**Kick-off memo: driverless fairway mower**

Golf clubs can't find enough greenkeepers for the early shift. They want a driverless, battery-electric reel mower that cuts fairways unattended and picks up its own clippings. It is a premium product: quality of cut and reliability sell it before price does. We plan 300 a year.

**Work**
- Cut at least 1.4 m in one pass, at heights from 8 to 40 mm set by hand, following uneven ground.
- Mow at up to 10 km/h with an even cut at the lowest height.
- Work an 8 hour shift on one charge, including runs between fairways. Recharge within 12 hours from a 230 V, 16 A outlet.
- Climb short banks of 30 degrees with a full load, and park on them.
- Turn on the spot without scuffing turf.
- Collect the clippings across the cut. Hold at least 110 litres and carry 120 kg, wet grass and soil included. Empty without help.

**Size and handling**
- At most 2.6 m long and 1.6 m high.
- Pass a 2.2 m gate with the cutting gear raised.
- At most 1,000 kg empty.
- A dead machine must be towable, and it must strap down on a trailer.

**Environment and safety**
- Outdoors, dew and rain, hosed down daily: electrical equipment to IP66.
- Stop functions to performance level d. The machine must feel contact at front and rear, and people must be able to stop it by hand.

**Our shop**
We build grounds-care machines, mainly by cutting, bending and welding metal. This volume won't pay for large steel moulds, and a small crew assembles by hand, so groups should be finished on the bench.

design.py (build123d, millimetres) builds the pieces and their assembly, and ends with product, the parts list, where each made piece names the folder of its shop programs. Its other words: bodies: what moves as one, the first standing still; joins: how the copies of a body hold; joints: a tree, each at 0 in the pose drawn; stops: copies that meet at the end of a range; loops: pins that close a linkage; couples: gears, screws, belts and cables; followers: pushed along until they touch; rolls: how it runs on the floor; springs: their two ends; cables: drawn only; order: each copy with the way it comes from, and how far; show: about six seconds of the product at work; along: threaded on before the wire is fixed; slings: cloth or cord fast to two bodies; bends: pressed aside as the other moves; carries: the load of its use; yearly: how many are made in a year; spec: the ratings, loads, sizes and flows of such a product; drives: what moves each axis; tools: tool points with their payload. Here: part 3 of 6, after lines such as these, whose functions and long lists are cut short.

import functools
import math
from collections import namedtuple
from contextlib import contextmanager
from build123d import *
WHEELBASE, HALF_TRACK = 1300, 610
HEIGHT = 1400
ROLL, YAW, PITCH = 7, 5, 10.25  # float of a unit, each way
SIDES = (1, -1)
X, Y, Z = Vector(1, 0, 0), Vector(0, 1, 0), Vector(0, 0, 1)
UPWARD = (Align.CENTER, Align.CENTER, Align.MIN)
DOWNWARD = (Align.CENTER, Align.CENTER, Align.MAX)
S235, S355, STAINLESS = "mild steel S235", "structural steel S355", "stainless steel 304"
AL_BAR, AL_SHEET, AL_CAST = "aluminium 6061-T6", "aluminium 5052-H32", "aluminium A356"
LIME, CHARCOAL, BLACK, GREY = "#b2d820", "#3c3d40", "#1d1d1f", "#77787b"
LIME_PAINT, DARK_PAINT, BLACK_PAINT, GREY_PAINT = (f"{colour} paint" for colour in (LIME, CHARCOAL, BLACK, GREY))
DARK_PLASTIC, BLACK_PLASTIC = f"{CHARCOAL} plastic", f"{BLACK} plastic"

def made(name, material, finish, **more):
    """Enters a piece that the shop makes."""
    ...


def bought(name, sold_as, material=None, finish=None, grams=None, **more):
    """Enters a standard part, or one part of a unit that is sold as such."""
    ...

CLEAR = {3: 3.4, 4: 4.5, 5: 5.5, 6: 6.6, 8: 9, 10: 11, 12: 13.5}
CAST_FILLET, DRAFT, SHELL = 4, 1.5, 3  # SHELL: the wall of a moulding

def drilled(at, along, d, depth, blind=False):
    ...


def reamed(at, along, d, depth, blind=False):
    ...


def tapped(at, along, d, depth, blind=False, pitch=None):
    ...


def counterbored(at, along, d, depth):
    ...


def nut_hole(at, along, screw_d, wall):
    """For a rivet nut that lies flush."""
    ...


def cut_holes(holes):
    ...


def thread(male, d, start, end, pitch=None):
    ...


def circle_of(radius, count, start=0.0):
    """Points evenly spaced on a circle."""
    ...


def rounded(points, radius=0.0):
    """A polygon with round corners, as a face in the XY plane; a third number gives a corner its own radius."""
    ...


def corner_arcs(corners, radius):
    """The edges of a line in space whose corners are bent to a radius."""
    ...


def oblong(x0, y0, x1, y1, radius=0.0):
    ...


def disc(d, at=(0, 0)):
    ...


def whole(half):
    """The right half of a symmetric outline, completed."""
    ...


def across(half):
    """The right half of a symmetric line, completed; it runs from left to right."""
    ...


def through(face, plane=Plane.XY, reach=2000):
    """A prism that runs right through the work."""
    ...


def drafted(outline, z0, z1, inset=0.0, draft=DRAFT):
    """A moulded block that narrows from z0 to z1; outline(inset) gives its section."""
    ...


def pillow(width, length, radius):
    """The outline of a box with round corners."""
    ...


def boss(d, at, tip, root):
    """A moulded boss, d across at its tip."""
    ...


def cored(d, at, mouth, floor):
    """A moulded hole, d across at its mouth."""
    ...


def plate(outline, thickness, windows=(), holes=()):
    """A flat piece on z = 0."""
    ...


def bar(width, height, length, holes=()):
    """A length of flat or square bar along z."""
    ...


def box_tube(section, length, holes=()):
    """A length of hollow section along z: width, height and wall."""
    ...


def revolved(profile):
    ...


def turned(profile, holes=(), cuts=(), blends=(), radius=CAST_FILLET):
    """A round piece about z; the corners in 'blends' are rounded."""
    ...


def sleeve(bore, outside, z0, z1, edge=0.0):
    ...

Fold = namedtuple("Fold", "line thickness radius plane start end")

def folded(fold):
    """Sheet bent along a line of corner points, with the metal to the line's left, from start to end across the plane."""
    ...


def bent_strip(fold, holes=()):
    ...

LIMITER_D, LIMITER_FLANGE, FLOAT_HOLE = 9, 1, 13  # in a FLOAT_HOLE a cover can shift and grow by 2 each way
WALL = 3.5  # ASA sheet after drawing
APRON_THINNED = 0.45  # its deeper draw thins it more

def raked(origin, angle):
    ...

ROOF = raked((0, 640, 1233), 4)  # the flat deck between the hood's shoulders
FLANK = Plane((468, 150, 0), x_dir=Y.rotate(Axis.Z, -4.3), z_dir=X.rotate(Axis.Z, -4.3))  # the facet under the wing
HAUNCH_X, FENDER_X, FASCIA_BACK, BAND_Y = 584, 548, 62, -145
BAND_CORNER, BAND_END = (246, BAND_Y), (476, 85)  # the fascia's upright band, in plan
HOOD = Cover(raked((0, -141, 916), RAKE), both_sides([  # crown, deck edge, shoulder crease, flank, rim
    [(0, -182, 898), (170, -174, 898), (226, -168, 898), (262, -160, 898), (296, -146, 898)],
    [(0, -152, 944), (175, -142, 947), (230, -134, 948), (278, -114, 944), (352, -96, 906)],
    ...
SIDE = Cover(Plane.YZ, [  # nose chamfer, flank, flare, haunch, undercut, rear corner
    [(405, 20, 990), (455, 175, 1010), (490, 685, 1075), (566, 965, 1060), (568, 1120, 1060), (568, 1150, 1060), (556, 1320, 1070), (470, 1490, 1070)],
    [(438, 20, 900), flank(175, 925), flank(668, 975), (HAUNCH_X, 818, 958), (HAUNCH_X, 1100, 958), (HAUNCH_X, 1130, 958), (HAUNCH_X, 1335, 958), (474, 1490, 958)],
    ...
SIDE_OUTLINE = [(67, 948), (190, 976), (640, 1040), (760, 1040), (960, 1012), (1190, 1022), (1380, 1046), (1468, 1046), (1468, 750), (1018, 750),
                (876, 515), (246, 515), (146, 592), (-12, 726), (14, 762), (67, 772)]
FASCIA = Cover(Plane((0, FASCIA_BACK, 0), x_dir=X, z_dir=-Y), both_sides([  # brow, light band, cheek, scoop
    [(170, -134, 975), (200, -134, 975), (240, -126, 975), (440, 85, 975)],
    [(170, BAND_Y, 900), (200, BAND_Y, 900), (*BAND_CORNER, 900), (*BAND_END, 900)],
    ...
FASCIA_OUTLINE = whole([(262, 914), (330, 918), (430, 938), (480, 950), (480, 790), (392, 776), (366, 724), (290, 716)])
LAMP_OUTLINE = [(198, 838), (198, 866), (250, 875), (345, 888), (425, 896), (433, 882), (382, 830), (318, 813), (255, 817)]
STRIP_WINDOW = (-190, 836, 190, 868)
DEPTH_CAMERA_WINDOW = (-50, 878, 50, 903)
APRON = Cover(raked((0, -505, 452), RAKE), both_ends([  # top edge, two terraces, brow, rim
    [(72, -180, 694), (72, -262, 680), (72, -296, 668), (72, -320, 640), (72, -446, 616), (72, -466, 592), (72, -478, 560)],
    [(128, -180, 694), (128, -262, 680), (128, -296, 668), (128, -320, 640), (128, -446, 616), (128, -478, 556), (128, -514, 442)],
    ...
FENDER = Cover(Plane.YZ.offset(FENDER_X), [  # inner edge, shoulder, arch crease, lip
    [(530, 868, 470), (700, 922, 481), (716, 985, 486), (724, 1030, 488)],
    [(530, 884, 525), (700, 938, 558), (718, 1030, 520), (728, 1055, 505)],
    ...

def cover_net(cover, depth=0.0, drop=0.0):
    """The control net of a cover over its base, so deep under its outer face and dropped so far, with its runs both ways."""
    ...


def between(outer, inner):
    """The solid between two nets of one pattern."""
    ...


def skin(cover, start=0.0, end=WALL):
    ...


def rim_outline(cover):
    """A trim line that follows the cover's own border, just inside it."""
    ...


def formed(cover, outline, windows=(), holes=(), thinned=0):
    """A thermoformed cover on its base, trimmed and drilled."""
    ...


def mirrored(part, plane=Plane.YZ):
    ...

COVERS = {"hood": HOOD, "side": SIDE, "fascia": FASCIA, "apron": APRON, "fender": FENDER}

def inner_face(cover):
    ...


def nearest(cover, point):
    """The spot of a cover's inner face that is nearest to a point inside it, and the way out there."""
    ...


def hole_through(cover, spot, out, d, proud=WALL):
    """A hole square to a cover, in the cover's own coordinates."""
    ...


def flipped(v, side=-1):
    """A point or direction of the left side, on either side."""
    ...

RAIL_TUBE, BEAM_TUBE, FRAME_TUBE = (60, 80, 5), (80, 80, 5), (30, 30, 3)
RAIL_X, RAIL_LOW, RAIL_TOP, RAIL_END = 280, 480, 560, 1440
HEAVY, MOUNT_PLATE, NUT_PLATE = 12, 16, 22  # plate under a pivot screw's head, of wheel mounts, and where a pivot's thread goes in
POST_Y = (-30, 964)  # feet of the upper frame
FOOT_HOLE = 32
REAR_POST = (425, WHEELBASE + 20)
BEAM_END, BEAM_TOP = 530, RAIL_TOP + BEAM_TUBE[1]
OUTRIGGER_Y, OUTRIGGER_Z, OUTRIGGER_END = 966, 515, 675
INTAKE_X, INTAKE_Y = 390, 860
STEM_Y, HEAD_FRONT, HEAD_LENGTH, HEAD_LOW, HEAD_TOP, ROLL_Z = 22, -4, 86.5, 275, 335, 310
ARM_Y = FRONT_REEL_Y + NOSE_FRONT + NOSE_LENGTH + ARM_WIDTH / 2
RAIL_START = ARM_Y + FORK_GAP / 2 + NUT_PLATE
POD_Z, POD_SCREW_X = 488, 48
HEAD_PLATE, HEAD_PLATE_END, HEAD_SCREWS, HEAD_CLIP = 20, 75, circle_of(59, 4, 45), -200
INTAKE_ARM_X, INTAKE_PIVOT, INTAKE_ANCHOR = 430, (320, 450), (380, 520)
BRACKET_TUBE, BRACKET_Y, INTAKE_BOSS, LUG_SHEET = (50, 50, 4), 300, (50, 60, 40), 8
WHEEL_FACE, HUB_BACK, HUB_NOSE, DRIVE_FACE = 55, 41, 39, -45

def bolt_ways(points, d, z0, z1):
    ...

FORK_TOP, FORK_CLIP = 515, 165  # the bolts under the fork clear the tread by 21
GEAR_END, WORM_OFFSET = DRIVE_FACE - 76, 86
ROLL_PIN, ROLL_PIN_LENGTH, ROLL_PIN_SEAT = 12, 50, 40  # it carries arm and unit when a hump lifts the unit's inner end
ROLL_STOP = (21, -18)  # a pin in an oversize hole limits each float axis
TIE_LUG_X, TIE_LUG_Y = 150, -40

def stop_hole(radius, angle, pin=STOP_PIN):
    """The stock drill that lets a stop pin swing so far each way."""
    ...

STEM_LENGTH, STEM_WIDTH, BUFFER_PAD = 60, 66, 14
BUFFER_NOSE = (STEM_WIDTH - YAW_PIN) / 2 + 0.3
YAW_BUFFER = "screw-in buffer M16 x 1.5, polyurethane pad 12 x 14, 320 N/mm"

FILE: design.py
@bought("Yaw buffer pad", YAW_BUFFER, "polyurethane rubber", "black rubber", 2)
def make_yaw_buffer_pad():
    return turned(sleeve(0, 12, -BUFFER_NOSE, BUFFER_PAD - BUFFER_NOSE, 0.5))


HEAD_WIDTH, CARRIER_SCREWS = 70, [(s * 23, 26) for s in SIDES]
HEAD_BLOCK_HOLES = ([reamed((0, HEAD_FRONT, ROLL_Z), Y, 23, HEAD_LENGTH), tapped((0, STEM_Y, HEAD_LOW), Z, 16, ROLL_Z - HEAD_LOW - 3),
                     counterbored((ROLL_STOP[0], HEAD_FRONT + HEAD_LENGTH, ROLL_Z + ROLL_STOP[1]), -Y, stop_hole(math.hypot(*ROLL_STOP), ROLL, ROLL_PIN), 12)]
                    + [tapped((x, y, HEAD_TOP), -Z, 8, 16, True) for x, y in CARRIER_SCREWS])


@made("Head block", S355, DARK_PAINT)
def make_head_block():
    with BuildPart() as block:
        with Locations((0, HEAD_FRONT + HEAD_LENGTH / 2, HEAD_LOW)):
            Box(HEAD_WIDTH, HEAD_LENGTH, HEAD_TOP - HEAD_LOW, align=UPWARD)
        cut_holes(HEAD_BLOCK_HOLES)
    return block.part


CARRIER_END, CARRIER_Y, CARRIER_SHEET = 175, (-28, 58), 3
CARRIER_WINDOWS, CARRIER_TOP = (32, 66, 148), HEAD_TOP + CARRIER_SHEET
CARRIER = Fold([(CARRIER_Y[1], 262), (CARRIER_Y[1], CARRIER_TOP), (CARRIER_Y[0], CARRIER_TOP), (CARRIER_Y[0], 300)], CARRIER_SHEET, CARRIER_SHEET, Plane.YZ, -CARRIER_END, CARRIER_END)


@made("Carrier", S235, DARK_PAINT)
def make_carrier():
    """A perforated channel; its rear flange has the eyes for the chains and ways for the cables."""
    front, back = Plane.XZ.offset(-CARRIER_Y[0]), Plane.XZ.offset(-CARRIER_Y[1])
    with BuildPart() as carrier:
        add(folded(CARRIER))
        add([through(oblong(s * x - 9, 308, s * x + 9, 324, 2), front, 5) for s in SIDES for x in CARRIER_WINDOWS], mode=Mode.SUBTRACT)
        eyes = [disc(24, (s * TIE_LUG_X, 282)) for s in SIDES] + [oblong(s * 98 - 18, 272, s * 98 + 18, 296, 4) for s in SIDES] + [disc(18, (s * 58, 284)) for s in SIDES]
        add([through(eye, back, 5) for eye in eyes], mode=Mode.SUBTRACT)
        with Locations((0, CARRIER_Y[1], CARRIER_TOP)):
            Box(HEAD_WIDTH + 14, 20, 200, mode=Mode.SUBTRACT)
        add([through(disc(CLEAR[8], at)) for at in CARRIER_SCREWS], mode=Mode.SUBTRACT)
    return carrier.part


@bought("Unit plug", "keyed circular connector IP66/IP67, 3 x 60 A and 6 signal contacts, plug and socket on a foot", "zinc and PA6", "#55565a paint", 190)
def make_unit_plug():
    """Lies along y, its foot on z = 0; the plug comes off toward -y."""
    with BuildPart() as plug:
        with Locations(Location((0, 0, 28), (-90, 0, 0))):
            add(revolved([(0, -90), (8, -90), (11, -78), (15, -76, 1), (15, -52), (18, -52, 1), (18, -34, 1), (15, -34), (15, -16, 2), (0, -16)]))
        with Locations((0, -26, 0)):
            Box(24, 14, 20, align=UPWARD)
        with Locations((0, -10, 0)):
            Box(24, 40, 4, align=UPWARD)
        Cylinder(CLEAR[6] / 2, 20, mode=Mode.SUBTRACT)
    return plug.part


# ================================================================ upper frame, welded and bolted on the chassis
HALF_TUBE, FOOT_SHEET = FRAME_TUBE[0] / 2, 6
BELT_Z = 910  # middle of the tubes that run round the body
BELT_LOW, BELT_TOP = BELT_Z - HALF_TUBE, BELT_Z + HALF_TUBE
BOSS_STAY = 25
LONGERON = FLANK.offset(-WALL - BOSS_STAY - HALF_TUBE)
LONGERON_SLANT = FLANK.x_dir.get_angle(Y)
BELT_TUBE_Y = (175, POST_Y[1])
LONGERON_SPAN = (0, 850)  # along the flank
DROP_POSTS, HOOD_POST, SHORT_POST = (240, 622), 424, 195
TIE_X, TIE_FRONT, GUARD_TUBE_Z, GUARD_SCREW_X = 228, -108, 683, 130
ROOF_POST_X, ROOF_TUBE_Z, ROOF_STAY_X = 130, 1195, 100
BOW_Z, MAST_X = 1155, 415
DOOR_PIVOT, DOOR_ANCHOR, HINGE_ARM_END = (1455, 1030), (1060, 840), 1468
HOPPER_GAP = 3  # to the frame on each side
HOPPER_X, HOPPER_SHEET = REAR_POST[0] - HALF_TUBE - HOPPER_GAP, 3
HOPPER_FRONT_SCREW_Z, HOPPER_SIDE_SCREW_Z = (1060, 1100), (800, 1090)
POST_FOOT, REAR_POST_FOOT = RAIL_TOP + FOOT_SHEET, BEAM_TOP + FOOT_SHEET


def longeron_x(y):
    return LONGERON.origin.X - (y - LONGERON.origin.Y) * LONGERON.z_dir.Y / LONGERON.z_dir.X


def wall_nuts(d, side, heights, start):
    """Holes for rivet nuts in one wall of a frame tube."""
    return [nut_hole(side * HALF_TUBE + Z * (z - start), -side, d, FRAME_TUBE[2]) for z in heights]


@made("Foot plate", S235, BLACK_PAINT)
def make_foot_plate():
    return plate(oblong(-FOOT_HOLE - 14, -19, FOOT_HOLE + 14, 19, 5), FOOT_SHEET, [disc(CLEAR[8], (s * FOOT_HOLE, 0)) for s in SIDES])


@made("Front post", S235, BLACK_PAINT)
def make_front_post():
    return box_tube(FRAME_TUBE, BELT_LOW - FRAME_TUBE[0] - POST_FOOT)


@made("Nose tube", S235, BLACK_PAINT)
def make_nose_tube():
    return box_tube(FRAME_TUBE, 2 * (RAIL_X + HALF_TUBE))


GUARD_BEARER_HOLES = wall_nuts(6, Y, (GUARD_SCREW_X, -GUARD_SCREW_X), HALF_TUBE - RAIL_X)


@made("Guard bearer", S235, BLACK_PAINT)
def make_guard_bearer():
    return box_tube(FRAME_TUBE, 2 * (RAIL_X - HALF_TUBE), GUARD_BEARER_HOLES)


EDGE_BACKING = (12, 12, 200)


@made("Edge backing", S235, BLACK_PAINT)
def make_edge_backing():
    """On the guard bearer, behind the bumper's safety edge."""
    return bar(*EDGE_BACKING)


@made("Nose tie", S235, BLACK_PAINT)
def make_nose_tie():
    return box_tube(FRAME_TUBE, BELT_TUBE_Y[0] - HALF_TUBE - TIE_FRONT)


@made("Middle post", S235, BLACK_PAINT)
def make_middle_post():
    return box_tube(FRAME_TUBE, BELT_LOW - POST_FOOT)


def belt_reach(y):
    return longeron_x(y) - HALF_TUBE / math.cos(math.radians(LONGERON_SLANT))


def belt_tube(y, holes=()):
    """Mitred between the two longerons; its x points to the rear."""
    with BuildPart() as tube:
        add(box_tube(FRAME_TUBE, 2 * belt_reach(y) + 20).moved(Pos(0, 0, -belt_reach(y) - 10)))
        for s in SIDES:
            split(bisect_by=Plane((0, 0, s * belt_reach(y)), z_dir=(math.tan(math.radians(LONGERON_SLANT)), 0, -s)))
        cut_holes(holes)
    return tube.part


@made("Front belt tube", S235, BLACK_PAINT)
def make_front_belt_tube():
    return belt_tube(BELT_TUBE_Y[0])


HOOD_PLUG_SCREW = 64
REAR_BELT_HOLES = wall_nuts(5, Y, (HOOD_PLUG_SCREW, -HOOD_PLUG_SCREW), 0)


@made("Rear belt tube", S235, BLACK_PAINT)
def make_rear_belt_tube():
    return belt_tube(BELT_TUBE_Y[1], REAR_BELT_HOLES)


@made("Longeron", S235, BLACK_PAINT)
def make_longeron():
    return box_tube(FRAME_TUBE, LONGERON_SPAN[1] - LONGERON_SPAN[0])


@made("Short post", S235, BLACK_PAINT)
def make_short_post():
    return box_tube(FRAME_TUBE, SHORT_POST)


@made("Rear tie", S235, BLACK_PAINT)
def make_rear_tie():
    return box_tube(FRAME_TUBE, REAR_POST[1] - POST_Y[1] - FRAME_TUBE[0])


REAR_POST_HOLES = wall_nuts(6, -X, HOPPER_SIDE_SCREW_Z, REAR_POST_FOOT)


@made("Rear post", S235, BLACK_PAINT)
def make_rear_post():
    return box_tube(FRAME_TUBE, BOW_Z - HALF_TUBE - REAR_POST_FOOT, REAR_POST_HOLES)


BOW_END = REAR_POST[0] + HALF_TUBE
BOW_HOLES = [drilled((0, HALF_TUBE, BOW_END + MAST_X), -Y, 9, FRAME_TUBE[2])]


@made("Bow", S235, BLACK_PAINT)
def make_bow():
    return box_tube(FRAME_TUBE, 2 * BOW_END, BOW_HOLES)


ROOF_POST_HOLES = wall_nuts(6, Y, HOPPER_FRONT_SCREW_Z, BELT_TOP)


@made("Roof post", S235, BLACK_PAINT)
def make_roof_post():
    return box_tube(FRAME_TUBE, ROOF_TUBE_Z - HALF_TUBE - BELT_TOP, ROOF_POST_HOLES)


@made("Roof tube", S235, BLACK_PAINT)
def make_roof_tube():
    return box_tube(FRAME_TUBE, 2 * (ROOF_POST_X + HALF_TUBE))


HINGE_ARM, HINGE_ARM_START = (15, 30), REAR_POST[1] + HALF_TUBE
HINGE_ARM_HOLES = [tapped((HINGE_ARM[0] / 2, 0, DOOR_PIVOT[0] - HINGE_ARM_START), -X, 6, HINGE_ARM[0])]


@made("Hinge arm", S235, BLACK_PAINT)
def make_hinge_arm():
    return bar(*HINGE_ARM, HINGE_ARM_END - HINGE_ARM_START, HINGE_ARM_HOLES)


ANCHOR_BAR = 30
ANCHOR_POST_HOLES = [tapped((ANCHOR_BAR / 2, 0, ANCHOR_BAR / 2), -X, 10, ANCHOR_BAR)]


@made("Anchor post", S235, BLACK_PAINT)
def make_anchor_post():
    """Hangs under the left rear tie, for the door's actuator."""
    return bar(ANCHOR_BAR, ANCHOR_BAR, BELT_LOW - DOOR_ANCHOR[1] + ANCHOR_BAR / 2, ANCHOR_POST_HOLES)


SHELF_SHEET, HOSE_BORE = 6, 140
BLOWER_SCREWS = [(-88, -76), (-114, 22), (52, -104)]  # from the inlet's axis: outward and to the rear
BLOWER_SHELF_HOLES = [tapped((x, y, SHELF_SHEET), -Z, 6, SHELF_SHEET) for x, y in BLOWER_SCREWS]


@made("Blower shelf", S235, BLACK_PAINT)
def make_blower_shelf():
    outline = oblong(-126, -120, longeron_x(INTAKE_Y) - INTAKE_X, POST_Y[1] - INTAKE_Y, 8)
    return plate(outline, SHELF_SHEET, [disc(HOSE_BORE + 2)], BLOWER_SHELF_HOLES)


# ---------------------------------------------------------------- stays: tapped rods welded to the frame, square to the cover that they carry
Stay = namedtuple("Stay", "cover foot face")
STAY_D, STAY_THREAD = 14, 15


def on_longeron(along, z, out=HALF_TUBE):
    """A point on the side frame, so far along the flank."""
    return tuple(LONGERON.from_local_coords((along, z, out)))


WING_SCREWS = [(270, BELT_Z), (DROP_POSTS[0], 722)]  # along the flank, and height
STAYS = {"Hood nose stay": Stay("hood", (TIE_X - 2, TIE_FRONT + 18, BELT_TOP), Z),
         "Hood flank stay": Stay("hood", on_longeron(HOOD_POST, 1088, -HALF_TUBE), FLANK.z_dir),
         "Roof stay": Stay("hood", (ROOF_STAY_X, POST_Y[1], ROOF_TUBE_Z + HALF_TUBE), Z),
         "Sill stay": Stay("side", on_longeron(DROP_POSTS[1], 765), FLANK.z_dir),
         "Haunch stay": Stay("side", (REAR_POST[0] + HALF_TUBE, REAR_POST[1], 790), X),
         "Cheek stay": Stay("fascia", (RAIL_X + HALF_TUBE, POST_Y[0], 756), X),
         "Brow stay": Stay("fascia", (120, POST_Y[0] - HALF_TUBE, 885), -Y),
         "Apron nose stay": Stay("apron", (0, ARM_Y - 24, RAIL_TOP), Z),
         "Apron front stay": Stay("apron", (RAIL_X + 25, RAIL_START - NUT_PLATE + STAY_D / 2 + 1, RAIL_TOP + 8), Z),
         "Apron rear stay": Stay("apron", (RAIL_X + 10, -125, RAIL_TOP), Z),
         "Fender front stay": Stay("fender", (OUTRIGGER_END + 4, OUTRIGGER_Y, OUTRIGGER_Z), X),
         "Fender side stay": Stay("fender", (HALF_TRACK + HEAD_PLATE_END, WHEELBASE, RAIL_TOP - HEAD_PLATE / 2), X),
         "Fender rear stay": Stay("fender", (HALF_TRACK - 65, WHEELBASE + HEAD_PLATE_END, RAIL_TOP - HEAD_PLATE / 2), Y)}


LOCATING = ("Roof stay", "Brow stay", "Apron nose stay", "Fender side stay")  # and the wing stays; at all others the cover floats
WELL_DEPTH, WELL_FLOOR, WELL_SLOPE = 6, 11, 40  # round the two screws in the hood's nose


def stay_seat(name):
    """Where a stay meets its cover, and the way out there."""
    spot, out = nearest(STAYS[name].cover, STAYS[name].foot)
    return spot - out * WELL_DEPTH * (name == "Hood nose stay"), out


def stay_sizes(name):
    """Length and mitre."""
    spot, out = stay_seat(name)
    return round((spot - Vector(STAYS[name].foot)).length - 0.1, 1), round(out.get_angle(STAYS[name].face), 1)


def stay_holes(length):
    return [tapped((0, 0, length), -Z, 6, STAY_THREAD, True)]


def stay(length, mitre):
    with BuildPart() as rod:
        with Locations((0, 0, length)):
            Cylinder(STAY_D / 2, length + STAY_D, align=DOWNWARD)
        split(bisect_by=Plane((0, 0, 0), z_dir=Z.rotate(Axis.Y, mitre)))
        cut_holes(stay_holes(length))
    return rod.part


@made("Wing stay", S235, BLACK_PAINT)
def make_wing_stay():
    return stay(BOSS_STAY, 0)


@made("Hood nose stay", S235, BLACK_PAINT)
def make_hood_nose_stay():
    return stay(*stay_sizes("Hood nose stay"))


@made("Hood flank stay", S235, BLACK_PAINT)
def make_hood_flank_stay():
    return stay(*stay_sizes("Hood flank stay"))

@made("Roof stay", S235, BLACK_PAINT)
def make_roof_stay():
    return stay(*stay_sizes("Roof stay"))


@made("Sill stay", S235, BLACK_PAINT)
def make_sill_stay():
    return stay(*stay_sizes("Sill stay"))


@made("Haunch stay", S235, BLACK_PAINT)
def make_haunch_stay():
    return stay(*stay_sizes("Haunch stay"))


@made("Cheek stay", S235, BLACK_PAINT)
def make_cheek_stay():
    return stay(*stay_sizes("Cheek stay"))


@made("Brow stay", S235, BLACK_PAINT)
def make_brow_stay():
    return stay(*stay_sizes("Brow stay"))


@made("Apron nose stay", S235, BLACK_PAINT)
def make_apron_nose_stay():
    return stay(*stay_sizes("Apron nose stay"))


@made("Apron front stay", S235, BLACK_PAINT)
def make_apron_front_stay():
    return stay(*stay_sizes("Apron front stay"))


@made("Apron rear stay", S235, BLACK_PAINT)
def make_apron_rear_stay():
    return stay(*stay_sizes("Apron rear stay"))


@made("Fender front stay", S235, BLACK_PAINT)
def make_fender_front_stay():
    return stay(*stay_sizes("Fender front stay"))


@made("Fender side stay", S235, BLACK_PAINT)
def make_fender_side_stay():
    return stay(*stay_sizes("Fender side stay"))


@made("Fender rear stay", S235, BLACK_PAINT)
def make_fender_rear_stay():
    return stay(*stay_sizes("Fender rear stay"))


# ================================================================ body
def stay_bores(cover, both=True):
    """Screw holes of a cover."""
    seats = [(*stay_seat(name), LIMITER_D if name in LOCATING else FLOAT_HOLE) for name, post in STAYS.items() if post.cover == cover]
    return [hole_through(cover, flipped(spot, s), flipped(out, s), d) for spot, out, d in seats for s in (SIDES if both and abs(spot.X) > 1 else (1,))]


def behind(cover, gap=0.2):
    """All that lies under a cover's outer face, in the machine's frame."""
    return between(cover_net(COVERS[cover], -gap), cover_net(COVERS[cover], -gap, 150)).moved(COVERS[cover].base.location)


def on_roof(x, y):
    """A point of the roof deck, in the deck's plane."""
    return x, (y - ROOF.origin.Y) / ROOF.y_dir.Y


LIDAR_AT, ANTENNA_AT, RAIN_AT = on_roof(0, 947), on_roof(176, 920), on_roof(150, 1180)
PEDESTAL_SCREWS = [(sx * 55.5, sy * 65.5) for sx in SIDES for sy in SIDES]
ROOF_BORES = ([(ANTENNA_AT, 16.5), ((-ANTENNA_AT[0], ANTENNA_AT[1]), 16.5), (RAIN_AT, 16.5), (LIDAR_AT, 24)]
              + [((LIDAR_AT[0] + x, LIDAR_AT[1] + y), 4) for x, y in PEDESTAL_SCREWS])
TAIL_CONTROLS = [("Stop button", 240), ("Stop button", -240), ("Joystick", -80), ("Reset button", 80), ("Rear camera", 0)]
TAIL_NEAR, LOOM_CLIP_NEAR = (1500, 1110), (0, 590, 1190)
MAST_D, MAST_TOP, INSERT_SHEET = 26, 1382, 4


def tail_controls():
    """Each with its spot on the hood's inner face, and the way out there."""
    return [(name, *nearest("hood", (x, *TAIL_NEAR))) for name, x in TAIL_CONTROLS]


def hood_holes():
    roof = [hole_through("hood", ROOF.from_local_coords((*at, -WALL)), ROOF.z_dir, d) for at, d in ROOF_BORES]
    controls = [hole_through("hood", spot, out, 22.5) for _, spot, out in tail_controls()]
    mast = inner_face("hood").find_intersection_points(Axis((MAST_X, REAR_POST[1], BOW_Z), Z))[0][0]
    return stay_bores("hood") + roof + controls + [hole_through("hood", mast - Z * 10, Z, MAST_D + 4, 24), hole_through("hood", *nearest("hood", LOOM_CLIP_NEAR), CLEAR[6])]


def wells(depth, high):
    """The cones of both wells, so deep under their outer face."""
    spot, out = stay_seat("Hood nose stay")
    floor, slope = WELL_FLOOR + depth * math.tan(math.radians(WELL_SLOPE / 2)), math.tan(math.radians(WELL_SLOPE))
    cone = Solid.make_cone(floor, floor + high / slope, high)
    return [cone.moved(HOOD.base.location.inverse() * Plane(flipped(spot + out * (WALL - depth), s), z_dir=flipped(out, s)).location) for s in SIDES]


@made("Hood", "ASA", f"{LIME} plastic")
def make_hood():
    with BuildPart() as hood:
        add(formed(HOOD, rim_outline(HOOD)))
        add(wells(WALL, WELL_DEPTH + 1.2))
        add(wells(0, WELL_DEPTH + 3), mode=Mode.SUBTRACT)
        cut_holes(hood_holes())
    return hood.part


def roof_insert_windows():
    screw_at = ROOF.to_local_coords(stay_seat("Roof stay")[0])
    return [disc(d, at) for at, d in ROOF_BORES] + [disc(LIMITER_D + 0.3, (s * screw_at.X, screw_at.Y)) for s in SIDES]


@made("Roof insert", "ASA", "#55565a plastic")
def make_roof_insert():
    return plate(rounded(whole([(*on_roof(205, 667), 45), (*on_roof(229, 800), 200), (*on_roof(229, 1220), 45)])), INSERT_SHEET, roof_insert_windows())


BADGE, BADGE_PLANE = (130, 150), raked((0, 26, 1034), 25)


BADGE_GLUE = 0.1


@made("Badge pad", "ASA", f"{LIME} plastic")
def make_badge_pad():
    """Drawn on its own plane; it follows the hood."""
    with BuildPart() as pad:
        add(skin(HOOD, -SHELL, -BADGE_GLUE).moved(BADGE_PLANE.location.inverse() * HOOD.base.location))
        add(drafted(pillow(*BADGE, 14), -20, 20, -0.5), mode=Mode.INTERSECT)
    return pad.part


POD_SCREWS, POD_CABLE = [(1205, 946), (1300, 944)], (1262, 946)
SIDE_STOP = (1180, 880)  # a stop button on each haunch, above the fender


def side_holes():
    wing = [hole_through("side", FLANK.from_local_coords((*at, -WALL)), FLANK.z_dir, LIMITER_D) for at in WING_SCREWS]
    pod = [hole_through("side", Vector(HAUNCH_X - WALL, *at), X, d) for at, d in [(at, 4.8) for at in POD_SCREWS] + [(POD_CABLE, 10)]]
    return stay_bores("side", False) + wing + pod + [hole_through("side", Vector(HAUNCH_X - WALL, *SIDE_STOP), X, 22.5)]


@made("Left side panel", "ASA", DARK_PLASTIC)
def make_left_side_panel():
    return formed(SIDE, rounded(SIDE_OUTLINE, 8), holes=side_holes())


@made("Right side panel", "ASA", DARK_PLASTIC)
def make_right_side_panel():
    return mirrored(make_left_side_panel())


CRANK_HOLE, CRANK_Z = 28, FORK_TOP + WHEEL_FACE - (DRIVE_FACE + GEAR_END) / 2


def crank_seat(s):
    """Where a steering gear's hand crank passes its fender, and the way out there, both drawn on the left side."""
    spot = inner_face("fender").find_intersection_points(Axis((HALF_TRACK, WHEELBASE - s * WORM_OFFSET, CRANK_Z), X))[0][0]
    return nearest("fender", tuple(spot - X))


def fender_for(s):
    """The two steering gears are alike, not mirrored, so the crank's hole lies further back on the right."""
    return formed(FENDER, rim_outline(FENDER), holes=stay_bores("fender", False) + [hole_through("fender", *crank_seat(s), CRANK_HOLE)])


@bought("Crank plug", "blanking plug for a hole of 28", "rubber EPDM", "black rubber", 8)
def make_crank_plug():
    """The fender's outer face lies on z = 0."""
    r = CRANK_HOLE / 2
    return turned([(0, -WALL - 3), (r - 1.5, -WALL - 3), (r + 0.8, -WALL - 0.5), (r - 0.05, -WALL - 0.5), (r - 0.05, 0.05), (r + 4, 0.05), (r + 4, 2.5, 1), (0, 2.5)])


@made("Left fender", "ASA", DARK_PLASTIC)
def make_left_fender():
    return fender_for(1)


@made("Right fender", "ASA", DARK_PLASTIC)
def make_right_fender():
    return mirrored(fender_for(-1))


@made("Apron", "ASA", DARK_PLASTIC)
def make_apron():
    return formed(APRON, rim_outline(APRON), holes=stay_bores("apron"), thinned=APRON_THINNED)


DEPTH_CAMERA_EAR, BEZEL, EYE_Z = (58, 887), 12, 803


def fascia_windows():
    lamps = [rounded([(s * x, z) for x, z in LAMP_OUTLINE], 5.5) for s in SIDES]
    return lamps + [oblong(*STRIP_WINDOW, 5.5), oblong(*DEPTH_CAMERA_WINDOW, 8)]


def fascia_holes():
    ears = [hole_through("fascia", Vector(s * DEPTH_CAMERA_EAR[0], BAND_Y + WALL, DEPTH_CAMERA_EAR[1]), -Y, CLEAR[3]) for s in SIDES]
    return stay_bores("fascia") + ears + [hole_through("fascia", Vector(0, BAND_Y - 5, EYE_Z), -Y, 12, 24)]


@made("Fascia", "ASA", DARK_PLASTIC)
def make_fascia():
    return formed(FASCIA, rounded(FASCIA_OUTLINE, 6), fascia_windows(), fascia_holes())


# ---------------------------------------------------------------- lamps
LENS_SHEET, LENS_Z, LENS_END, GLUE = 2, (811, 897), 441, 0.15
CHEEK_WAY = (Vector(BAND_END) - Vector(BAND_CORNER)).normalized()
LAMP_X, SPOT_Z, INDICATOR_Z, SPOT_D = (272, 303, 334, 365, 396), 851, 870, 27
LAMPS = [("Spot", x, SPOT_Z) for x in LAMP_X[:-1]] + [("Indicator", LAMP_X[-1], INDICATOR_Z)]


def band(x, depth):
    """A point of the fascia's band in plan, so deep under its face."""
    return x, max(BAND_Y + depth, BAND_Y + ((x - BAND_CORNER[0]) * CHEEK_WAY.Y + depth) / CHEEK_WAY.X)


def band_corner(depth):
    return BAND_CORNER[0] - depth * math.tan(math.radians(CHEEK_WAY.get_angle(X)) / 2), BAND_Y + depth


LENS = Fold(across([band_corner(WALL + GLUE), band(LENS_END, WALL + GLUE)]), LENS_SHEET, 34, Plane.XY, *LENS_Z)


@made("Lens", "PC", "clear")
def make_lens():
    """One strip glazes both headlamps and the light bar."""
    with BuildPart() as lens:
        add(folded(LENS))
        add(through(oblong(-150, 874, 150, LENS_Z[1] + 10, 4), Plane.XZ), mode=Mode.SUBTRACT)
    return lens.part


LAMP_DEPTH, LAMP_WALL, SPOT_STEP = WALL + GLUE + LENS_SHEET + 0.05, 2.5, LAMP_X[1] - LAMP_X[0]
LAMP_HIGH = BELT_LOW - 1 - LENS_Z[0]


def spot_seat(x):
    """The step of the reflector that a spot sits on, facing forward."""
    return band(x + SPOT_STEP / 2, LAMP_DEPTH + 9)[1]


def lamp_body(grow):
    """The hollow of a headlamp, or its outside; both run on through the lens."""
    first, last, slope, front = LAMP_OUTLINE[0][0] - 2, LENS_END - 6, math.tan(math.radians(DRAFT)), BAND_Y - 10
    steps = [(x + s * (SPOT_STEP / 2 - 0.5), spot_seat(x)) for x in LAMP_X for s in (-1, 1)]
    back = [(first, steps[0][1]), *steps[1:], band(last, LAMP_DEPTH + 9)]
    low, top, far = LENS_Z[0] + LAMP_WALL - grow, LENS_Z[0] + LAMP_HIGH - LAMP_WALL + grow, back[-1][1] + 10
    with BuildPart() as body:
        with BuildSketch(Plane.XY.offset(low)):
            add(rounded([(first - slope * (back[0][1] - front), front), *back, (last + slope * (back[-1][1] - front), front)]))
            if grow:
                offset(amount=grow, kind=Kind.INTERSECTION)
        extrude(amount=top - low, dir=Z)
        rise = 0.6 * slope * (far - front)
        add(through(rounded([(front, low), (far, low + rise), (far, top - rise), (front, top)]), Plane.YZ), mode=Mode.INTERSECT)
    return body.part


def before_lens():
    """All that lies in front of the lens's back."""
    return through(rounded([(100, BAND_Y + LAMP_DEPTH), (*band_corner(LAMP_DEPTH), 34), band(520, LAMP_DEPTH), (520, -250), (100, -250)]))


@made("Left reflector", "PC", "#e8eaec plastic")
def make_left_reflector():
    with BuildPart() as reflector:
        add(lamp_body(LAMP_WALL))
        add([lamp_body(0), before_lens()], mode=Mode.SUBTRACT)
        cut_holes([counterbored((x, spot_seat(x), z), Y, 8.2, LAMP_WALL) for _, x, z in LAMPS])
    return reflector.part


@made("Right reflector", "PC", "#e8eaec plastic")
def make_right_reflector():
    return mirrored(make_left_reflector())


@bought("Spot", "LED spot module IP66, 24 V 4 W with optic, 27 mm, snap-in stem, two leads", "PC and aluminium", "white plastic", 14)
def make_spot():
    return turned([(0, -7), (3.6, -7), (4.4, -LAMP_WALL - 0.6), (4.4, -LAMP_WALL), (4, -LAMP_WALL), (4, 0), (SPOT_D / 2, 0), (SPOT_D / 2, 7), (9, 10), (0, 11.5)])


@bought("Indicator", "amber LED module IP66, 24 V 2 W with optic, 27 mm, snap-in stem, two leads", "PC and aluminium", "#d9d2c0 plastic", 14)
def make_indicator():
    return make_spot().solid()


@bought("Light bar", "LED light bar IP66, 24 V 6 W, 380 x 36, opal, self-adhesive face, two leads", "PC and aluminium", "white plastic", 160)
def make_light_bar():
    return plate(oblong(STRIP_WINDOW[0], -18, STRIP_WINDOW[2], 18, 3), 12)


@bought("Depth camera", "stereo depth camera 12 V 3 W, IP66/IP67, ethernet", "aluminium and glass", "#0c0d10 paint", 140,
        threads=[thread(False, 3, (s * DEPTH_CAMERA_EAR[0], DEPTH_CAMERA_EAR[1], 0), (s * DEPTH_CAMERA_EAR[0], DEPTH_CAMERA_EAR[1], -8)) for s in SIDES])
def make_depth_camera():
    """Behind the fascia, which lies on z = 0."""
    x0, y0, x1, y1 = DEPTH_CAMERA_WINDOW
    with BuildPart() as camera:
        with BuildSketch():
            add(oblong(x0 - 14, y0, x1 + 14, 894, 3))
        extrude(amount=-26)
        with BuildSketch(Plane.XY.offset(BEZEL)):
            add(oblong(x0 + 0.5, y0 + 0.5, x1 - 0.5, y1 - 0.5, 8))
        extrude(amount=-26 - BEZEL)
        with BuildSketch(Plane.XY.offset(BEZEL)):
            add(oblong(x0 + 4, y0 + 4, x1 - 4, y1 - 4, 5))
        extrude(amount=-5, mode=Mode.SUBTRACT)
        add(bolt_ways([(s * DEPTH_CAMERA_EAR[0], DEPTH_CAMERA_EAR[1]) for s in SIDES], 3, -8, 0), mode=Mode.SUBTRACT)
    return camera.part


CAMERA_D, CAMERA_LENGTH, EYE_FRONT = 14, 12, -184


@bought("Camera", "colour camera 12 V 1 W, wide angle, 14 mm barrel, IP66/IP67", "aluminium and glass", "#0c0d10 paint", 12)
def make_camera():
    return turned([(0, -CAMERA_LENGTH), (CAMERA_D / 2, -CAMERA_LENGTH, 0.5), (CAMERA_D / 2, 0), (5, 1), (0, 2)])


EYE_PLANE, EYE_DEEP, CAMERA_SEAT = Plane((0, EYE_FRONT, EYE_Z), x_dir=X, z_dir=-Y), 46, CAMERA_LENGTH - 2


def eye_outline(inset):
    return rounded(whole([(25 - 0.66 * inset, inset - 19), (41 - 1.52 * inset, 16 - inset)]), 5 - inset)


def camera_socket(at, face):
    """The tube that takes a camera, behind a face; and the camera's room in it."""
    return boss(CAMERA_D + 4.5, at, face - CAMERA_SEAT - 2.5, face), boss(CAMERA_D + 0.1, at, face - CAMERA_SEAT, face + 6)


def eye_pod_body():
    body = drafted(eye_outline, 0, -EYE_DEEP, draft=-DRAFT)
    return body.chamfer(1, None, body.edges().group_by(Axis.Z)[-1]) - camera_socket((0, 0), 0)[1]


def behind_eye():
    """With a land that blunts the pod's top edge."""
    return behind("fascia").moved(EYE_PLANE.location.inverse()) + drafted(pillow(120, 20, 4), -EYE_DEEP, -30.5, draft=5).translate((0, 21, 0))


@made("Eye pod", "ASA", DARK_PLASTIC)
def make_eye_pod():
    """Drawn from its front face."""
    with BuildPart() as pod:
        add(eye_pod_body())
        add(drafted(eye_outline, -SHELL, -EYE_DEEP, SHELL, -DRAFT) - camera_socket((0, 0), 0)[0], mode=Mode.SUBTRACT)
        add(behind_eye(), mode=Mode.SUBTRACT)
        cut_holes([counterbored((0, 0, -CAMERA_SEAT), -Z, 8, 2.5)])
    return pod.part


# ---------------------------------------------------------------- guard
# Tube and plate are the bumper: they slide back against a safety edge, and the tube's ends lie loose in the wings' collars.
BUMPER_TRAVEL, COLLAR_LENGTH, COLLAR_FLOOR = 8, 28, 4
GUARD_D, GUARD_WALL, GUARD_BEND, WING_SHEET, WING_ROUND = 34, 3, 70, 20, 8
WING_TIP, WING_RISE = (-125, 823), 19  # where the tube meets the wing, in the flank's plane
GUARD_CORNER = (300, -192, 723)
WING_WAY = X.rotate(Axis.Z, WING_RISE)
WING_MOUTH = [tuple(Vector(WING_TIP) + Z.cross(WING_WAY) * (s * 21))[:2] for s in SIDES]
WING_OUTLINE = [(*WING_MOUTH[0], 0), (520, 1000, 50), (396, 699, 40), (-10, 699, 40), (-108, 790, 12), (*WING_MOUTH[1], 0)]
WING_WINDOWS = [[(-52, 797), (37, 830), (7, 744)], [(108, 847), (144, 855), (232, 746), (64, 747)], [(196, 872), (412, 915), (313, 744)]]
WING_HOLES = [hole for at in WING_SCREWS for hole in (drilled((*at, WING_SHEET), -Z, CLEAR[6], WING_SHEET), counterbored((*at, WING_SHEET), -Z, 12, 6))]


def wing_face():
    return rounded(WING_OUTLINE), [rounded(window, 4) for window in WING_WINDOWS]


@made("Left wing", AL_SHEET, LIME_PAINT)
def make_left_wing():
    outline, windows = wing_face()
    with BuildPart() as wing:
        add(plate(outline, WING_SHEET, windows))
        fillet(wing.faces().sort_by(Axis.Z)[-1].edges(), WING_ROUND)
        cut_holes(WING_HOLES)
    return wing.part


@made("Right wing", AL_SHEET, LIME_PAINT)
def make_right_wing():
    return mirrored(make_left_wing())


def guard_corners():
    """The centre line of the guard, from the right wing to the left one."""
    tip = Vector(*WING_TIP, WING_SHEET / 2)
    half = [Vector(GUARD_CORNER), FLANK.from_local_coords(tip - WING_WAY * 62), FLANK.from_local_coords(tip - WING_WAY * (COLLAR_FLOOR + BUMPER_TRAVEL + 1))]
    return [flipped(p) for p in half[::-1]] + half


@made("Guard tube", "aluminium 6063-T6", LIME_PAINT)
def make_guard_tube():
    with BuildPart() as tube:
        corners = guard_corners()
        path = Wire(corner_arcs(corners, GUARD_BEND))
        with BuildSketch(Plane(corners[0], z_dir=corners[1] - corners[0])):
            Circle(GUARD_D / 2)
            Circle(GUARD_D / 2 - GUARD_WALL, mode=Mode.SUBTRACT)
        sweep(path=path)
    return tube.part


COLLAR_R = GUARD_D / 2 + 3.5
COLLAR_DRAIN = 12
WING_COLLAR = [(COLLAR_DRAIN / 2, 0), (COLLAR_R + 2, 0), (COLLAR_R + 2, COLLAR_LENGTH, 0.5), (COLLAR_R, COLLAR_LENGTH, 0.5), (COLLAR_R, COLLAR_FLOOR), (COLLAR_DRAIN / 2, COLLAR_FLOOR)]


@made("Wing collar", AL_BAR, LIME_PAINT)
def make_wing_collar():
    return turned(WING_COLLAR)


BEARER_TOP, BEARER_BACK, EDGE_DEEP = GUARD_TUBE_Z + HALF_TUBE, POST_Y[0] + HALF_TUBE, 20
GUARD_PLATE_SHEET = GUARD_CORNER[2] - GUARD_D / 2 - BEARER_TOP
EDGE_FOOT = BEARER_BACK - EDGE_BACKING[0]


@made("Guard plate", AL_SHEET, LIME_PAINT)
def make_guard_plate():
    """Its slots have play enough for one corner to give way alone."""
    front, striker, leg = GUARD_CORNER[1] - 16, EDGE_FOOT - EDGE_DEEP + 0.3, 18
    with BuildPart() as guard:
        with BuildSketch():
            add(rounded(whole([(171, front), (171, front + 50), (GUARD_SCREW_X + leg, BEARER_BACK), (GUARD_SCREW_X - leg, BEARER_BACK), (GUARD_SCREW_X - leg, striker, 4)]), 8))
            add(oblong(-95, front + 60, 95, striker - 30, 15), mode=Mode.SUBTRACT)
            with Locations(*[(s * GUARD_SCREW_X, POST_Y[0] - BUMPER_TRAVEL / 2) for s in SIDES]):
                SlotOverall(LIMITER_D + BUMPER_TRAVEL + 0.1, LIMITER_D + 0.8, rotation=90, mode=Mode.SUBTRACT)
        extrude(amount=GUARD_PLATE_SHEET, dir=Z)
    return guard.part


def safety_edge(high, deep, length):
    """A soft profile round its contact strip; it lies along x and stands on z = 0."""
    with BuildPart() as edge:
        with BuildSketch(Plane.YZ):
            add(rounded(whole([(high / 2, 0, 0), (high / 2, deep, high / 4)])))
        extrude(amount=length / 2, both=True)
    return edge.part


@bought("Bumper edge", "pressure-sensitive safety edge 12 x 20, 200 long, 8.2 kOhm, trips at 40 N and 2 mm, IP66/IP67, self-adhesive", "EPDM foam", "black rubber", 20)
def make_bumper_edge():  # switch and return spring in one
    return safety_edge(EDGE_BACKING[1], EDGE_DEEP, EDGE_BACKING[2])


# ---------------------------------------------------------------- sensors
NOSE_POD, NOSE_POD_LENGTH, POD_WALL, POD_FLOOR, NOSE_CAP_SHEET = pillow(150, 133, 45), 184, 2.5, 6, 4
NOSE_POD_SCREWS = [(0, 58), (0, -58), (66.5, 0), (-66.5, 0)]
NOSE_POD_HOLES = [drilled((25, 66.5, 30), -Y, 10, POD_WALL)]


def nose_pod_section():
    """An extrusion with four screw ports."""
    with BuildSketch() as section:
        add(NOSE_POD(0))
        add(NOSE_POD(POD_WALL), mode=Mode.SUBTRACT)
        with Locations(*NOSE_POD_SCREWS):
            Circle(7)
            Circle(1.65, mode=Mode.SUBTRACT)
    return section.sketch.faces()[0]


@made("Nose pod", "aluminium 6063-T6", "#2a2b2d paint")
def make_nose_pod():
    """Stands on the nose plate and opens forward, along z."""
    with BuildPart() as pod:
        extrude(Plane.XY.offset(POD_FLOOR) * nose_pod_section(), NOSE_POD_LENGTH - POD_FLOOR, dir=Z)
        cut_holes(NOSE_POD_HOLES)
    return pod.part


@made("Nose pod floor", AL_SHEET, "#2a2b2d paint")
def make_nose_pod_floor():
    return plate(NOSE_POD(1), POD_FLOOR, [disc(CLEAR[8], (s * POD_SCREW_X, 0)) for s in SIDES])


def nose_cap_body():
    return drafted(NOSE_POD, 0, NOSE_CAP_SHEET, 1, 12) - drafted(NOSE_POD, NOSE_CAP_SHEET + 1, NOSE_CAP_SHEET - 1.2, 16, 30)


@made("Nose cap", "ASA", "#4a4a4b plastic")
def make_nose_cap():
    """A radome, thinned inside its rim."""
    with BuildPart() as cap:
        add(nose_cap_body())
        cut_holes([drilled((x, y, 0), Z, 4.8, NOSE_CAP_SHEET) for x, y in NOSE_POD_SCREWS])
    return cap.part


@bought("Radar", "short-range radar IP66, 77 GHz, 24 V 3 W, CAN, self-adhesive face", "PBT-GF30", BLACK_PLASTIC, 130)
def make_radar():
    return plate(oblong(-40, -35, 40, 35, 6), 22)


PEDESTAL_TOP, PEDESTAL_BASE, PEDESTAL_HEAD = 1354, (138, 158), (112, 124)
LIDAR_Y, LIDAR_D, LIDAR_SCREWS = 942, 90, circle_of(30, 3, 90)
INSERT_TOP = Plane(ROOF.from_local_coords((*LIDAR_AT, INSERT_SHEET)), x_dir=X, z_dir=ROOF.z_dir)


LIDAR_SEAT = Plane(INSERT_TOP.location.inverse() * Pos(0, LIDAR_Y, PEDESTAL_TOP))  # level, seen from the pedestal's foot
PEDESTAL_ROOF = 4


def pedestal_body(inset=0):
    """A tapered tower with a raised panel in front, or its hollow."""
    foot, seat = Plane.XY.offset(-0.01 * inset), LIDAR_SEAT.offset(-PEDESTAL_ROOF * (inset > 0))
    tower = Solid.make_loft([(foot * pillow(*PEDESTAL_BASE, 30)(inset)).outer_wire(), (seat * pillow(*PEDESTAL_HEAD, 30)(inset)).outer_wire()], True)
    tower = tower.chamfer(7 - 0.4 * inset, None, tower.faces().sort_by(Axis.Z)[-1].edges())
    panel = [(Pos(0, y, z) * pillow(width, 40, 9)(inset)).outer_wire() for width, y, z in ((70, -64, foot.origin.Z), (62, -48.5, 80 - inset))]
    return tower + Solid.make_loft(panel, True)


@made("Lidar pedestal", "ASA", "#5c5d60 plastic")
def make_lidar_pedestal():
    with BuildPart() as pedestal:
        add(pedestal_body())
        add(pedestal_body(SHELL) - [boss(7, at, -1, 60) for at in PEDESTAL_SCREWS], mode=Mode.SUBTRACT)
        add([cored(2.8, at, 0, 17) for at in PEDESTAL_SCREWS], mode=Mode.SUBTRACT)
        cut_holes([drilled(LIDAR_SEAT.from_local_coords(at), -Z, d, PEDESTAL_ROOF + 1) for at, d in [(at, 4.8) for at in LIDAR_SCREWS] + [((0, 0), 24)]])
    return pedestal.part


@bought("Lidar", "3D lidar 360 degrees, 24 V 12 W, ethernet, IP66/IP67", "aluminium and PC", "#2f3a36 paint", 620, threads=[thread(False, 4, (x, y, 0), (x, y, 9)) for x, y in LIDAR_SCREWS])
def make_lidar():
    r, high = LIDAR_D / 2, HEIGHT - PEDESTAL_TOP
    return turned([(0, 0), (r, 0), (r, 8), (r - 2, 9), (r - 2, high - 8), (r, high - 7), (r, high, 2), (0, high)], cuts=bolt_ways(LIDAR_SCREWS, 4, 0, 9))


STUD = thread(True, 16, (0, 0, 0), (0, 0, -20), 1.5)
STUD_PROFILE = [(0, -20), (8, -20, 1), (8, 0)]


@bought("Antenna", "RTK GNSS antenna IP66, 110 mm, 5 V, through-hole stud M16", "ASA and aluminium", "#2a2b2d plastic", 240, threads=[STUD])
def make_antenna():
    return turned(STUD_PROFILE + [(55, 0), (55, 10), (51, 19), (40, 25), (22, 28), (0, 29)])


@bought("Rain sensor", "rain sensor IP66, 12 V, 44 mm, through-hole stud M16", "ABS and stainless steel", "#55565a plastic", 45, threads=[STUD])
def make_rain_sensor():
    return turned(STUD_PROFILE + [(22, 0), (22, 16, 3), (9, 16), (9, 26, 2), (0, 26)])


MAST_FOOT = BOW_Z + HALF_TUBE
MAST_STUD = [(4.5, 0), (12, 0), (12, 14, 0.5), (8.8, 14), (8.8, 17), (10, 17), (10, 40, 1), (4.5, 40)]
MAST_THREAD = (20, 1.5, 17, 40)


@made("Mast stud", S355, BLACK_PAINT, threads=[thread(True, MAST_THREAD[0], (0, 0, MAST_THREAD[2]), (0, 0, MAST_THREAD[3]), 1.5)])
def make_mast_stud():
    return turned(MAST_STUD)


BEACON_SEAT = 20  # of the mast in the beacon
MAST_LENGTH, MAST_BORE = MAST_TOP + BEACON_SEAT - MAST_FOOT - 14, 14
MAST = sleeve(MAST_BORE, MAST_D, 0, MAST_LENGTH)
MAST_HOLES = [tapped((0, 0, 0), Z, MAST_THREAD[0], 30, True, 1.5), tapped((0, 0, MAST_LENGTH), -Z, 16, 24, True, 1.5)]


@made("Mast", AL_BAR, DARK_PAINT, threads=[thread(False, hole.d, hole.at, hole.at + hole.along * hole.depth, 1.5) for hole in MAST_HOLES])
def make_mast():
    return turned(MAST, MAST_HOLES)


@bought("Pole socket", "two-pole socket for a beacon's pole, stud M16", "PA6", BLACK_PLASTIC, 12, threads=[STUD])
def make_pole_socket():
    return turned(STUD_PROFILE + [(11, 0), (11, 3, 0.5), (0, 3)])


BEACON = "LED warning beacon IP66, 24 V 5 W, 72 mm, its rubber foot plugs tightly onto a pole of 26"


@bought("Beacon base", BEACON, "TPE", DARK_PLASTIC, 70)
def make_beacon_base():
    """It is pulled off before the hood is lifted over the mast."""
    return turned([(0, BEACON_SEAT + 3), (MAST_D / 2 - 0.3, BEACON_SEAT + 3), (MAST_D / 2 - 0.3, 0, 0.5), (16, 0), (20, 6), (34, 12), (36, 15), (36, 30), (0, 30)])


@bought("Beacon dome", BEACON, "PC", "#fbf8e4 plastic", 40)
def make_beacon_dome():
    with BuildPart() as dome:
        with BuildSketch(Plane.XZ):
            add(rounded([(0, 30), (34, 30), (31, 60, 24), (0, 60)]))
        revolve(axis=Axis.Z)
    return dome.part


@bought("Ranger", "ultrasonic ranger 24 V 1 W, 0.2 to 4 m, CAN, IP66/IP67, stud M16", "PBT-GF30", BLACK_PLASTIC, 35, threads=[STUD])
def make_ranger():  # one to each side and two to the rear
    return turned(STUD_PROFILE + [(13, 0), (13, 10, 1), (8, 10), (8, 9), (0, 9)])


@bought("Tail lamp", "amber LED turn signal 24 V 2 W, 36 mm, IP66/IP67, stud M16", "PC", "#e08a1e plastic", 25, threads=[STUD])
def make_tail_lamp():
    return turned(STUD_PROFILE + [(18, 0), (18, 8), (12, 13), (0, 15)])


@bought("Door switch", "inductive safety sensor 24 V, two channels, 8 mm, IP66/IP67, stud M16", STAINLESS, "stainless steel", 60, threads=[STUD])
def make_door_switch():
    return turned(STUD_PROFILE + [(11, 0), (11, 26, 1), (0, 26)])


SIDE_EYE, SIDE_EYE_OUT = (1290, 968), 48  # from the haunch
POD_ROOT = [(1132, 927), (1323, 924), (1327, 1012), (1234, 993), (1136, 972)]
POD_TIP = [(1251, 954), (1314, 946), (1320, 988), (1290, 986), (1247, 974)]
HAUNCH = Plane.YZ.offset(HAUNCH_X)


def camera_pod_loft(inset):
    """The fin, drawn on the haunch, or its hollow."""
    ends = [(rounded(POD_ROOT, 8), -16, 1.3), (rounded(POD_TIP, 6), SIDE_EYE_OUT - inset, 0.6)]
    return Solid.make_loft([(face.outer_wire().offset_2d(-inset * share) if inset else face.outer_wire()).moved(Pos(0, 0, z)) for face, z, share in ends], True)


def camera_pod_body():
    return camera_pod_loft(0) - camera_socket(SIDE_EYE, SIDE_EYE_OUT)[1]


def behind_haunch():
    return behind("side", 0.02).moved(HAUNCH.location.inverse())


@made("Left camera pod", "ASA", "#2a2b2d plastic")
def make_left_camera_pod():
    posts = [boss(8, at, -5, SIDE_EYE_OUT) - cored(3.5, at, -5, SIDE_EYE_OUT) for at in POD_SCREWS]
    with BuildPart() as pod:
        add(camera_pod_body())
        add(camera_pod_loft(SHELL) - [camera_socket(SIDE_EYE, SIDE_EYE_OUT)[0], *posts], mode=Mode.SUBTRACT)
        add(behind_haunch(), mode=Mode.SUBTRACT)
        cut_holes([counterbored((*SIDE_EYE, SIDE_EYE_OUT - CAMERA_SEAT), -Z, 8, 2.5)])
    return pod.part


@made("Right camera pod", "ASA", "#2a2b2d plastic")
def make_right_camera_pod():
    return mirrored(make_left_camera_pod())


STOP_BUTTON = "sealed emergency stop switch IP66, M22, two NC contacts, flying leads"
CONTROL_DEPTH, CONTROL_THREAD = 45, thread(True, 22, (0, 0, 0), (0, 0, -16), 1)
CONTROL_BODY = [(0, -CONTROL_DEPTH), (10, -CONTROL_DEPTH), (10, -16), (11, -16), (11, 0), (15, 0)]


@bought("Stop button", STOP_BUTTON, "PA6", "#c0281e plastic", 45, threads=[CONTROL_THREAD])
def make_stop_button():
    return turned(CONTROL_BODY + [(15, 12), (12, 12), (12, 20), (20, 20), (20, 28), (14, 33), (0, 34)])


@bought("Joystick", "sealed two-axis Hall joystick 5 V, IP66/IP67, M22, flying leads", "PA6", BLACK_PLASTIC, 40, threads=[CONTROL_THREAD])
def make_joystick():  # for shunting by hand
    return turned(CONTROL_BODY + [(15, 5), (5, 16), (5, 22), (9, 24), (9, 34, 3), (0, 34)])


@bought("Reset button", "sealed push button 24 V, IP66/IP67, M22, flying leads", "PA6", "#2f5d8a plastic", 25, threads=[CONTROL_THREAD])
def make_reset_button():
    return turned(CONTROL_BODY + [(15, 8, 1), (10, 8), (10, 6), (0, 6)])


@bought("Rear camera", "colour camera 12 V 1 W, wide angle, IP66/IP67, M22, flying lead", "aluminium and glass", "#0c0d10 paint", 35, threads=[CONTROL_THREAD])
def make_rear_camera():
    return turned(CONTROL_BODY + [(15, 6, 1), (7, 6), (5, 7), (0, 8)])


@bought("Ring nut", "ring nut M22 x 1", "PA6", BLACK_PLASTIC, 3, threads=[thread(False, 22, (0, 0, 0), (0, 0, 6), 1)])
def make_ring_nut():
    return turned(sleeve(22, 29, 0, 6, 0.5))


# ================================================================ collection
FOOT_TOP, FOOT_LOW, FOOT_END, FOOT_STEP, FOOT_TOE, FOOT_WALL = 148, 24, 382, 320, 72, 3
FOOT_PLAN = [(80, 80), (FOOT_STEP - 22, 28), (FOOT_END, 28)]  # outside of a wall, from the intake's middle
NECK_TOP, GAUGE_R, GAUGE_SHEET, GAUGE_STEP = 276, 50, 6, 14  # a wheel's lower hole raises the lips for long grass
GAUGE_AT, INNER_GAUGE_X = (104, GAUGE_R), 352
SKIRT_Z, SKIRT_SHEET, SKIRT_SCREW_Z, SKIRT_SCREW_X = (8, 50), 3, 38, (55, 190, 325)
SKIRT_GRIP = FOOT_WALL + SKIRT_SHEET
INTAKE_TOP = Fold(across([(FOOT_STEP, FOOT_TOP - FOOT_WALL), (FOOT_END - FOOT_WALL, FOOT_TOE), (FOOT_END - FOOT_WALL, FOOT_LOW)]), FOOT_WALL, 4, Plane.XZ, -80, 80)
INTAKE_WALL = Fold([(x, y - FOOT_WALL) for x, y in across(FOOT_PLAN)], FOOT_WALL, 4, Plane.XY, FOOT_LOW, FOOT_TOP - FOOT_WALL)


def skirt_seats(depth):
    """The spots of a skirt's screws, so far outside the wall's inner face, and the way out there."""
    line = [Vector(p) for p in INTAKE_WALL.line]
    spots = [(a + (b - a) * ((x - a.X) / (b.X - a.X)), Z.cross(b - a).normalized()) for a, b in zip(line, line[1:]) for x in (s * x for x in SKIRT_SCREW_X for s in SIDES) if a.X < x < b.X]
    return [(spot + out * depth + Z * SKIRT_SCREW_Z, out) for spot, out in spots]


@made("Intake top", AL_SHEET, GREY_PAINT)
def make_intake_top():
    with BuildPart() as top:
        add(folded(INTAKE_TOP))
        half = [(x, y, 6) for x, y in FOOT_PLAN[:2]] + [(FOOT_END + 1, FOOT_PLAN[2][1], 0)]
        add(through(rounded(whole([(x, -y, r) for x, y, r in half] + half[::-1]))), mode=Mode.INTERSECT)
        add(through(disc(HOSE_BORE - 2 * FOOT_WALL)), mode=Mode.SUBTRACT)
    return top.part


@made("Intake wall", AL_SHEET, GREY_PAINT)
def make_intake_wall():
    with BuildPart() as wall:
        add(folded(INTAKE_WALL))
        add(through(rounded(whole([(x, z, 4.5 * (z > FOOT_LOW)) for x, z in INTAKE_TOP.line[:2:-1]])), Plane.XZ), mode=Mode.INTERSECT)
        cut_holes([drilled(spot, -out, CLEAR[5], FOOT_WALL) for spot, out in skirt_seats(FOOT_WALL)])
    return wall.part


@bought("Intake skirt", "skirting rubber 42 x 3 with fabric ply, cut to 770 and punched on the job", "rubber EPDM", "#3c3d40 rubber", 120)
def make_intake_skirt():
    """Brushes the grass, and narrows the gap under the lips to 8, where the air then runs at 20 m/s."""
    line = [(min(x, FOOT_END - 4), y + 0.05) for x, y in FOOT_PLAN]
    return bent_strip(Fold(across(line), SKIRT_SHEET, 4 + FOOT_WALL, Plane.XY, *SKIRT_Z), [drilled(spot, -out, CLEAR[5], SKIRT_SHEET) for spot, out in skirt_seats(SKIRT_GRIP)])


@made("Intake neck", AL_BAR, GREY_PAINT)
def make_intake_neck():
    return turned(sleeve(HOSE_BORE - 2 * FOOT_WALL, HOSE_BORE, 0, NECK_TOP - FOOT_TOP))


# The intake's arm is drawn from its pivot along z; x is its upper side
INTAKE_TUBE, PAD_SHEET, PAD_Z, INTAKE_EAR = (50, 40, 3), 8, 100, 4
INTAKE_RUN = Vector(0, INTAKE_Y - FOOT_PLAN[0][1] - PAD_SHEET - INTAKE_PIVOT[0], PAD_Z - INTAKE_PIVOT[1])
INTAKE_SLOPE, INTAKE_ARM_SPAN = INTAKE_RUN.get_angle(Y), (INTAKE_BOSS[2] / 2, INTAKE_RUN.length)
INTAKE_ARM = Plane((0, *INTAKE_PIVOT), x_dir=X.cross(INTAKE_RUN), z_dir=INTAKE_RUN)
INTAKE_PIN = (62, 270)
INTAKE_BOSS_HOLES = [reamed((0, INTAKE_BOSS[1] / 2, INTAKE_BOSS[2] / 2), -Y, 14, INTAKE_BOSS[1])]


@made("Intake pad", AL_SHEET, GREY_PAINT)
def make_intake_pad():
    return plate(oblong(-34, SKIRT_Z[1] + 6, 34, FOOT_TOP - 6, 6), PAD_SHEET)


@made("Intake arm", "aluminium 6063-T6", BLACK_PAINT)
def make_intake_arm():
    start, end = INTAKE_ARM_SPAN
    with BuildPart() as tube:
        with Locations((0, 0, start)):
            add(box_tube(INTAKE_TUBE, end + INTAKE_TUBE[0]))
        split(bisect_by=Plane((0, 0, end), z_dir=-Z.rotate(Axis.Y, INTAKE_SLOPE)))
    return tube.part


@made("Intake boss", AL_BAR, BLACK_PAINT)
def make_intake_boss():
    return bar(*INTAKE_BOSS, INTAKE_BOSS_HOLES)


@made("Intake ear", AL_SHEET, BLACK_PAINT)
def make_intake_ear():
    return plate(rounded(whole([(34, -14, 4), (17, INTAKE_PIN[0] + 17, 16)])), INTAKE_EAR, [disc(12.3, (0, INTAKE_PIN[0]))])


def intake_pin(angle=0):
    return INTAKE_ARM.origin + (INTAKE_ARM.x_dir * INTAKE_PIN[0] + INTAKE_ARM.z_dir * INTAKE_PIN[1]).rotate(Axis.X, angle)


INTAKE_THRUST = intake_pin() - Vector(0, *INTAKE_ANCHOR)
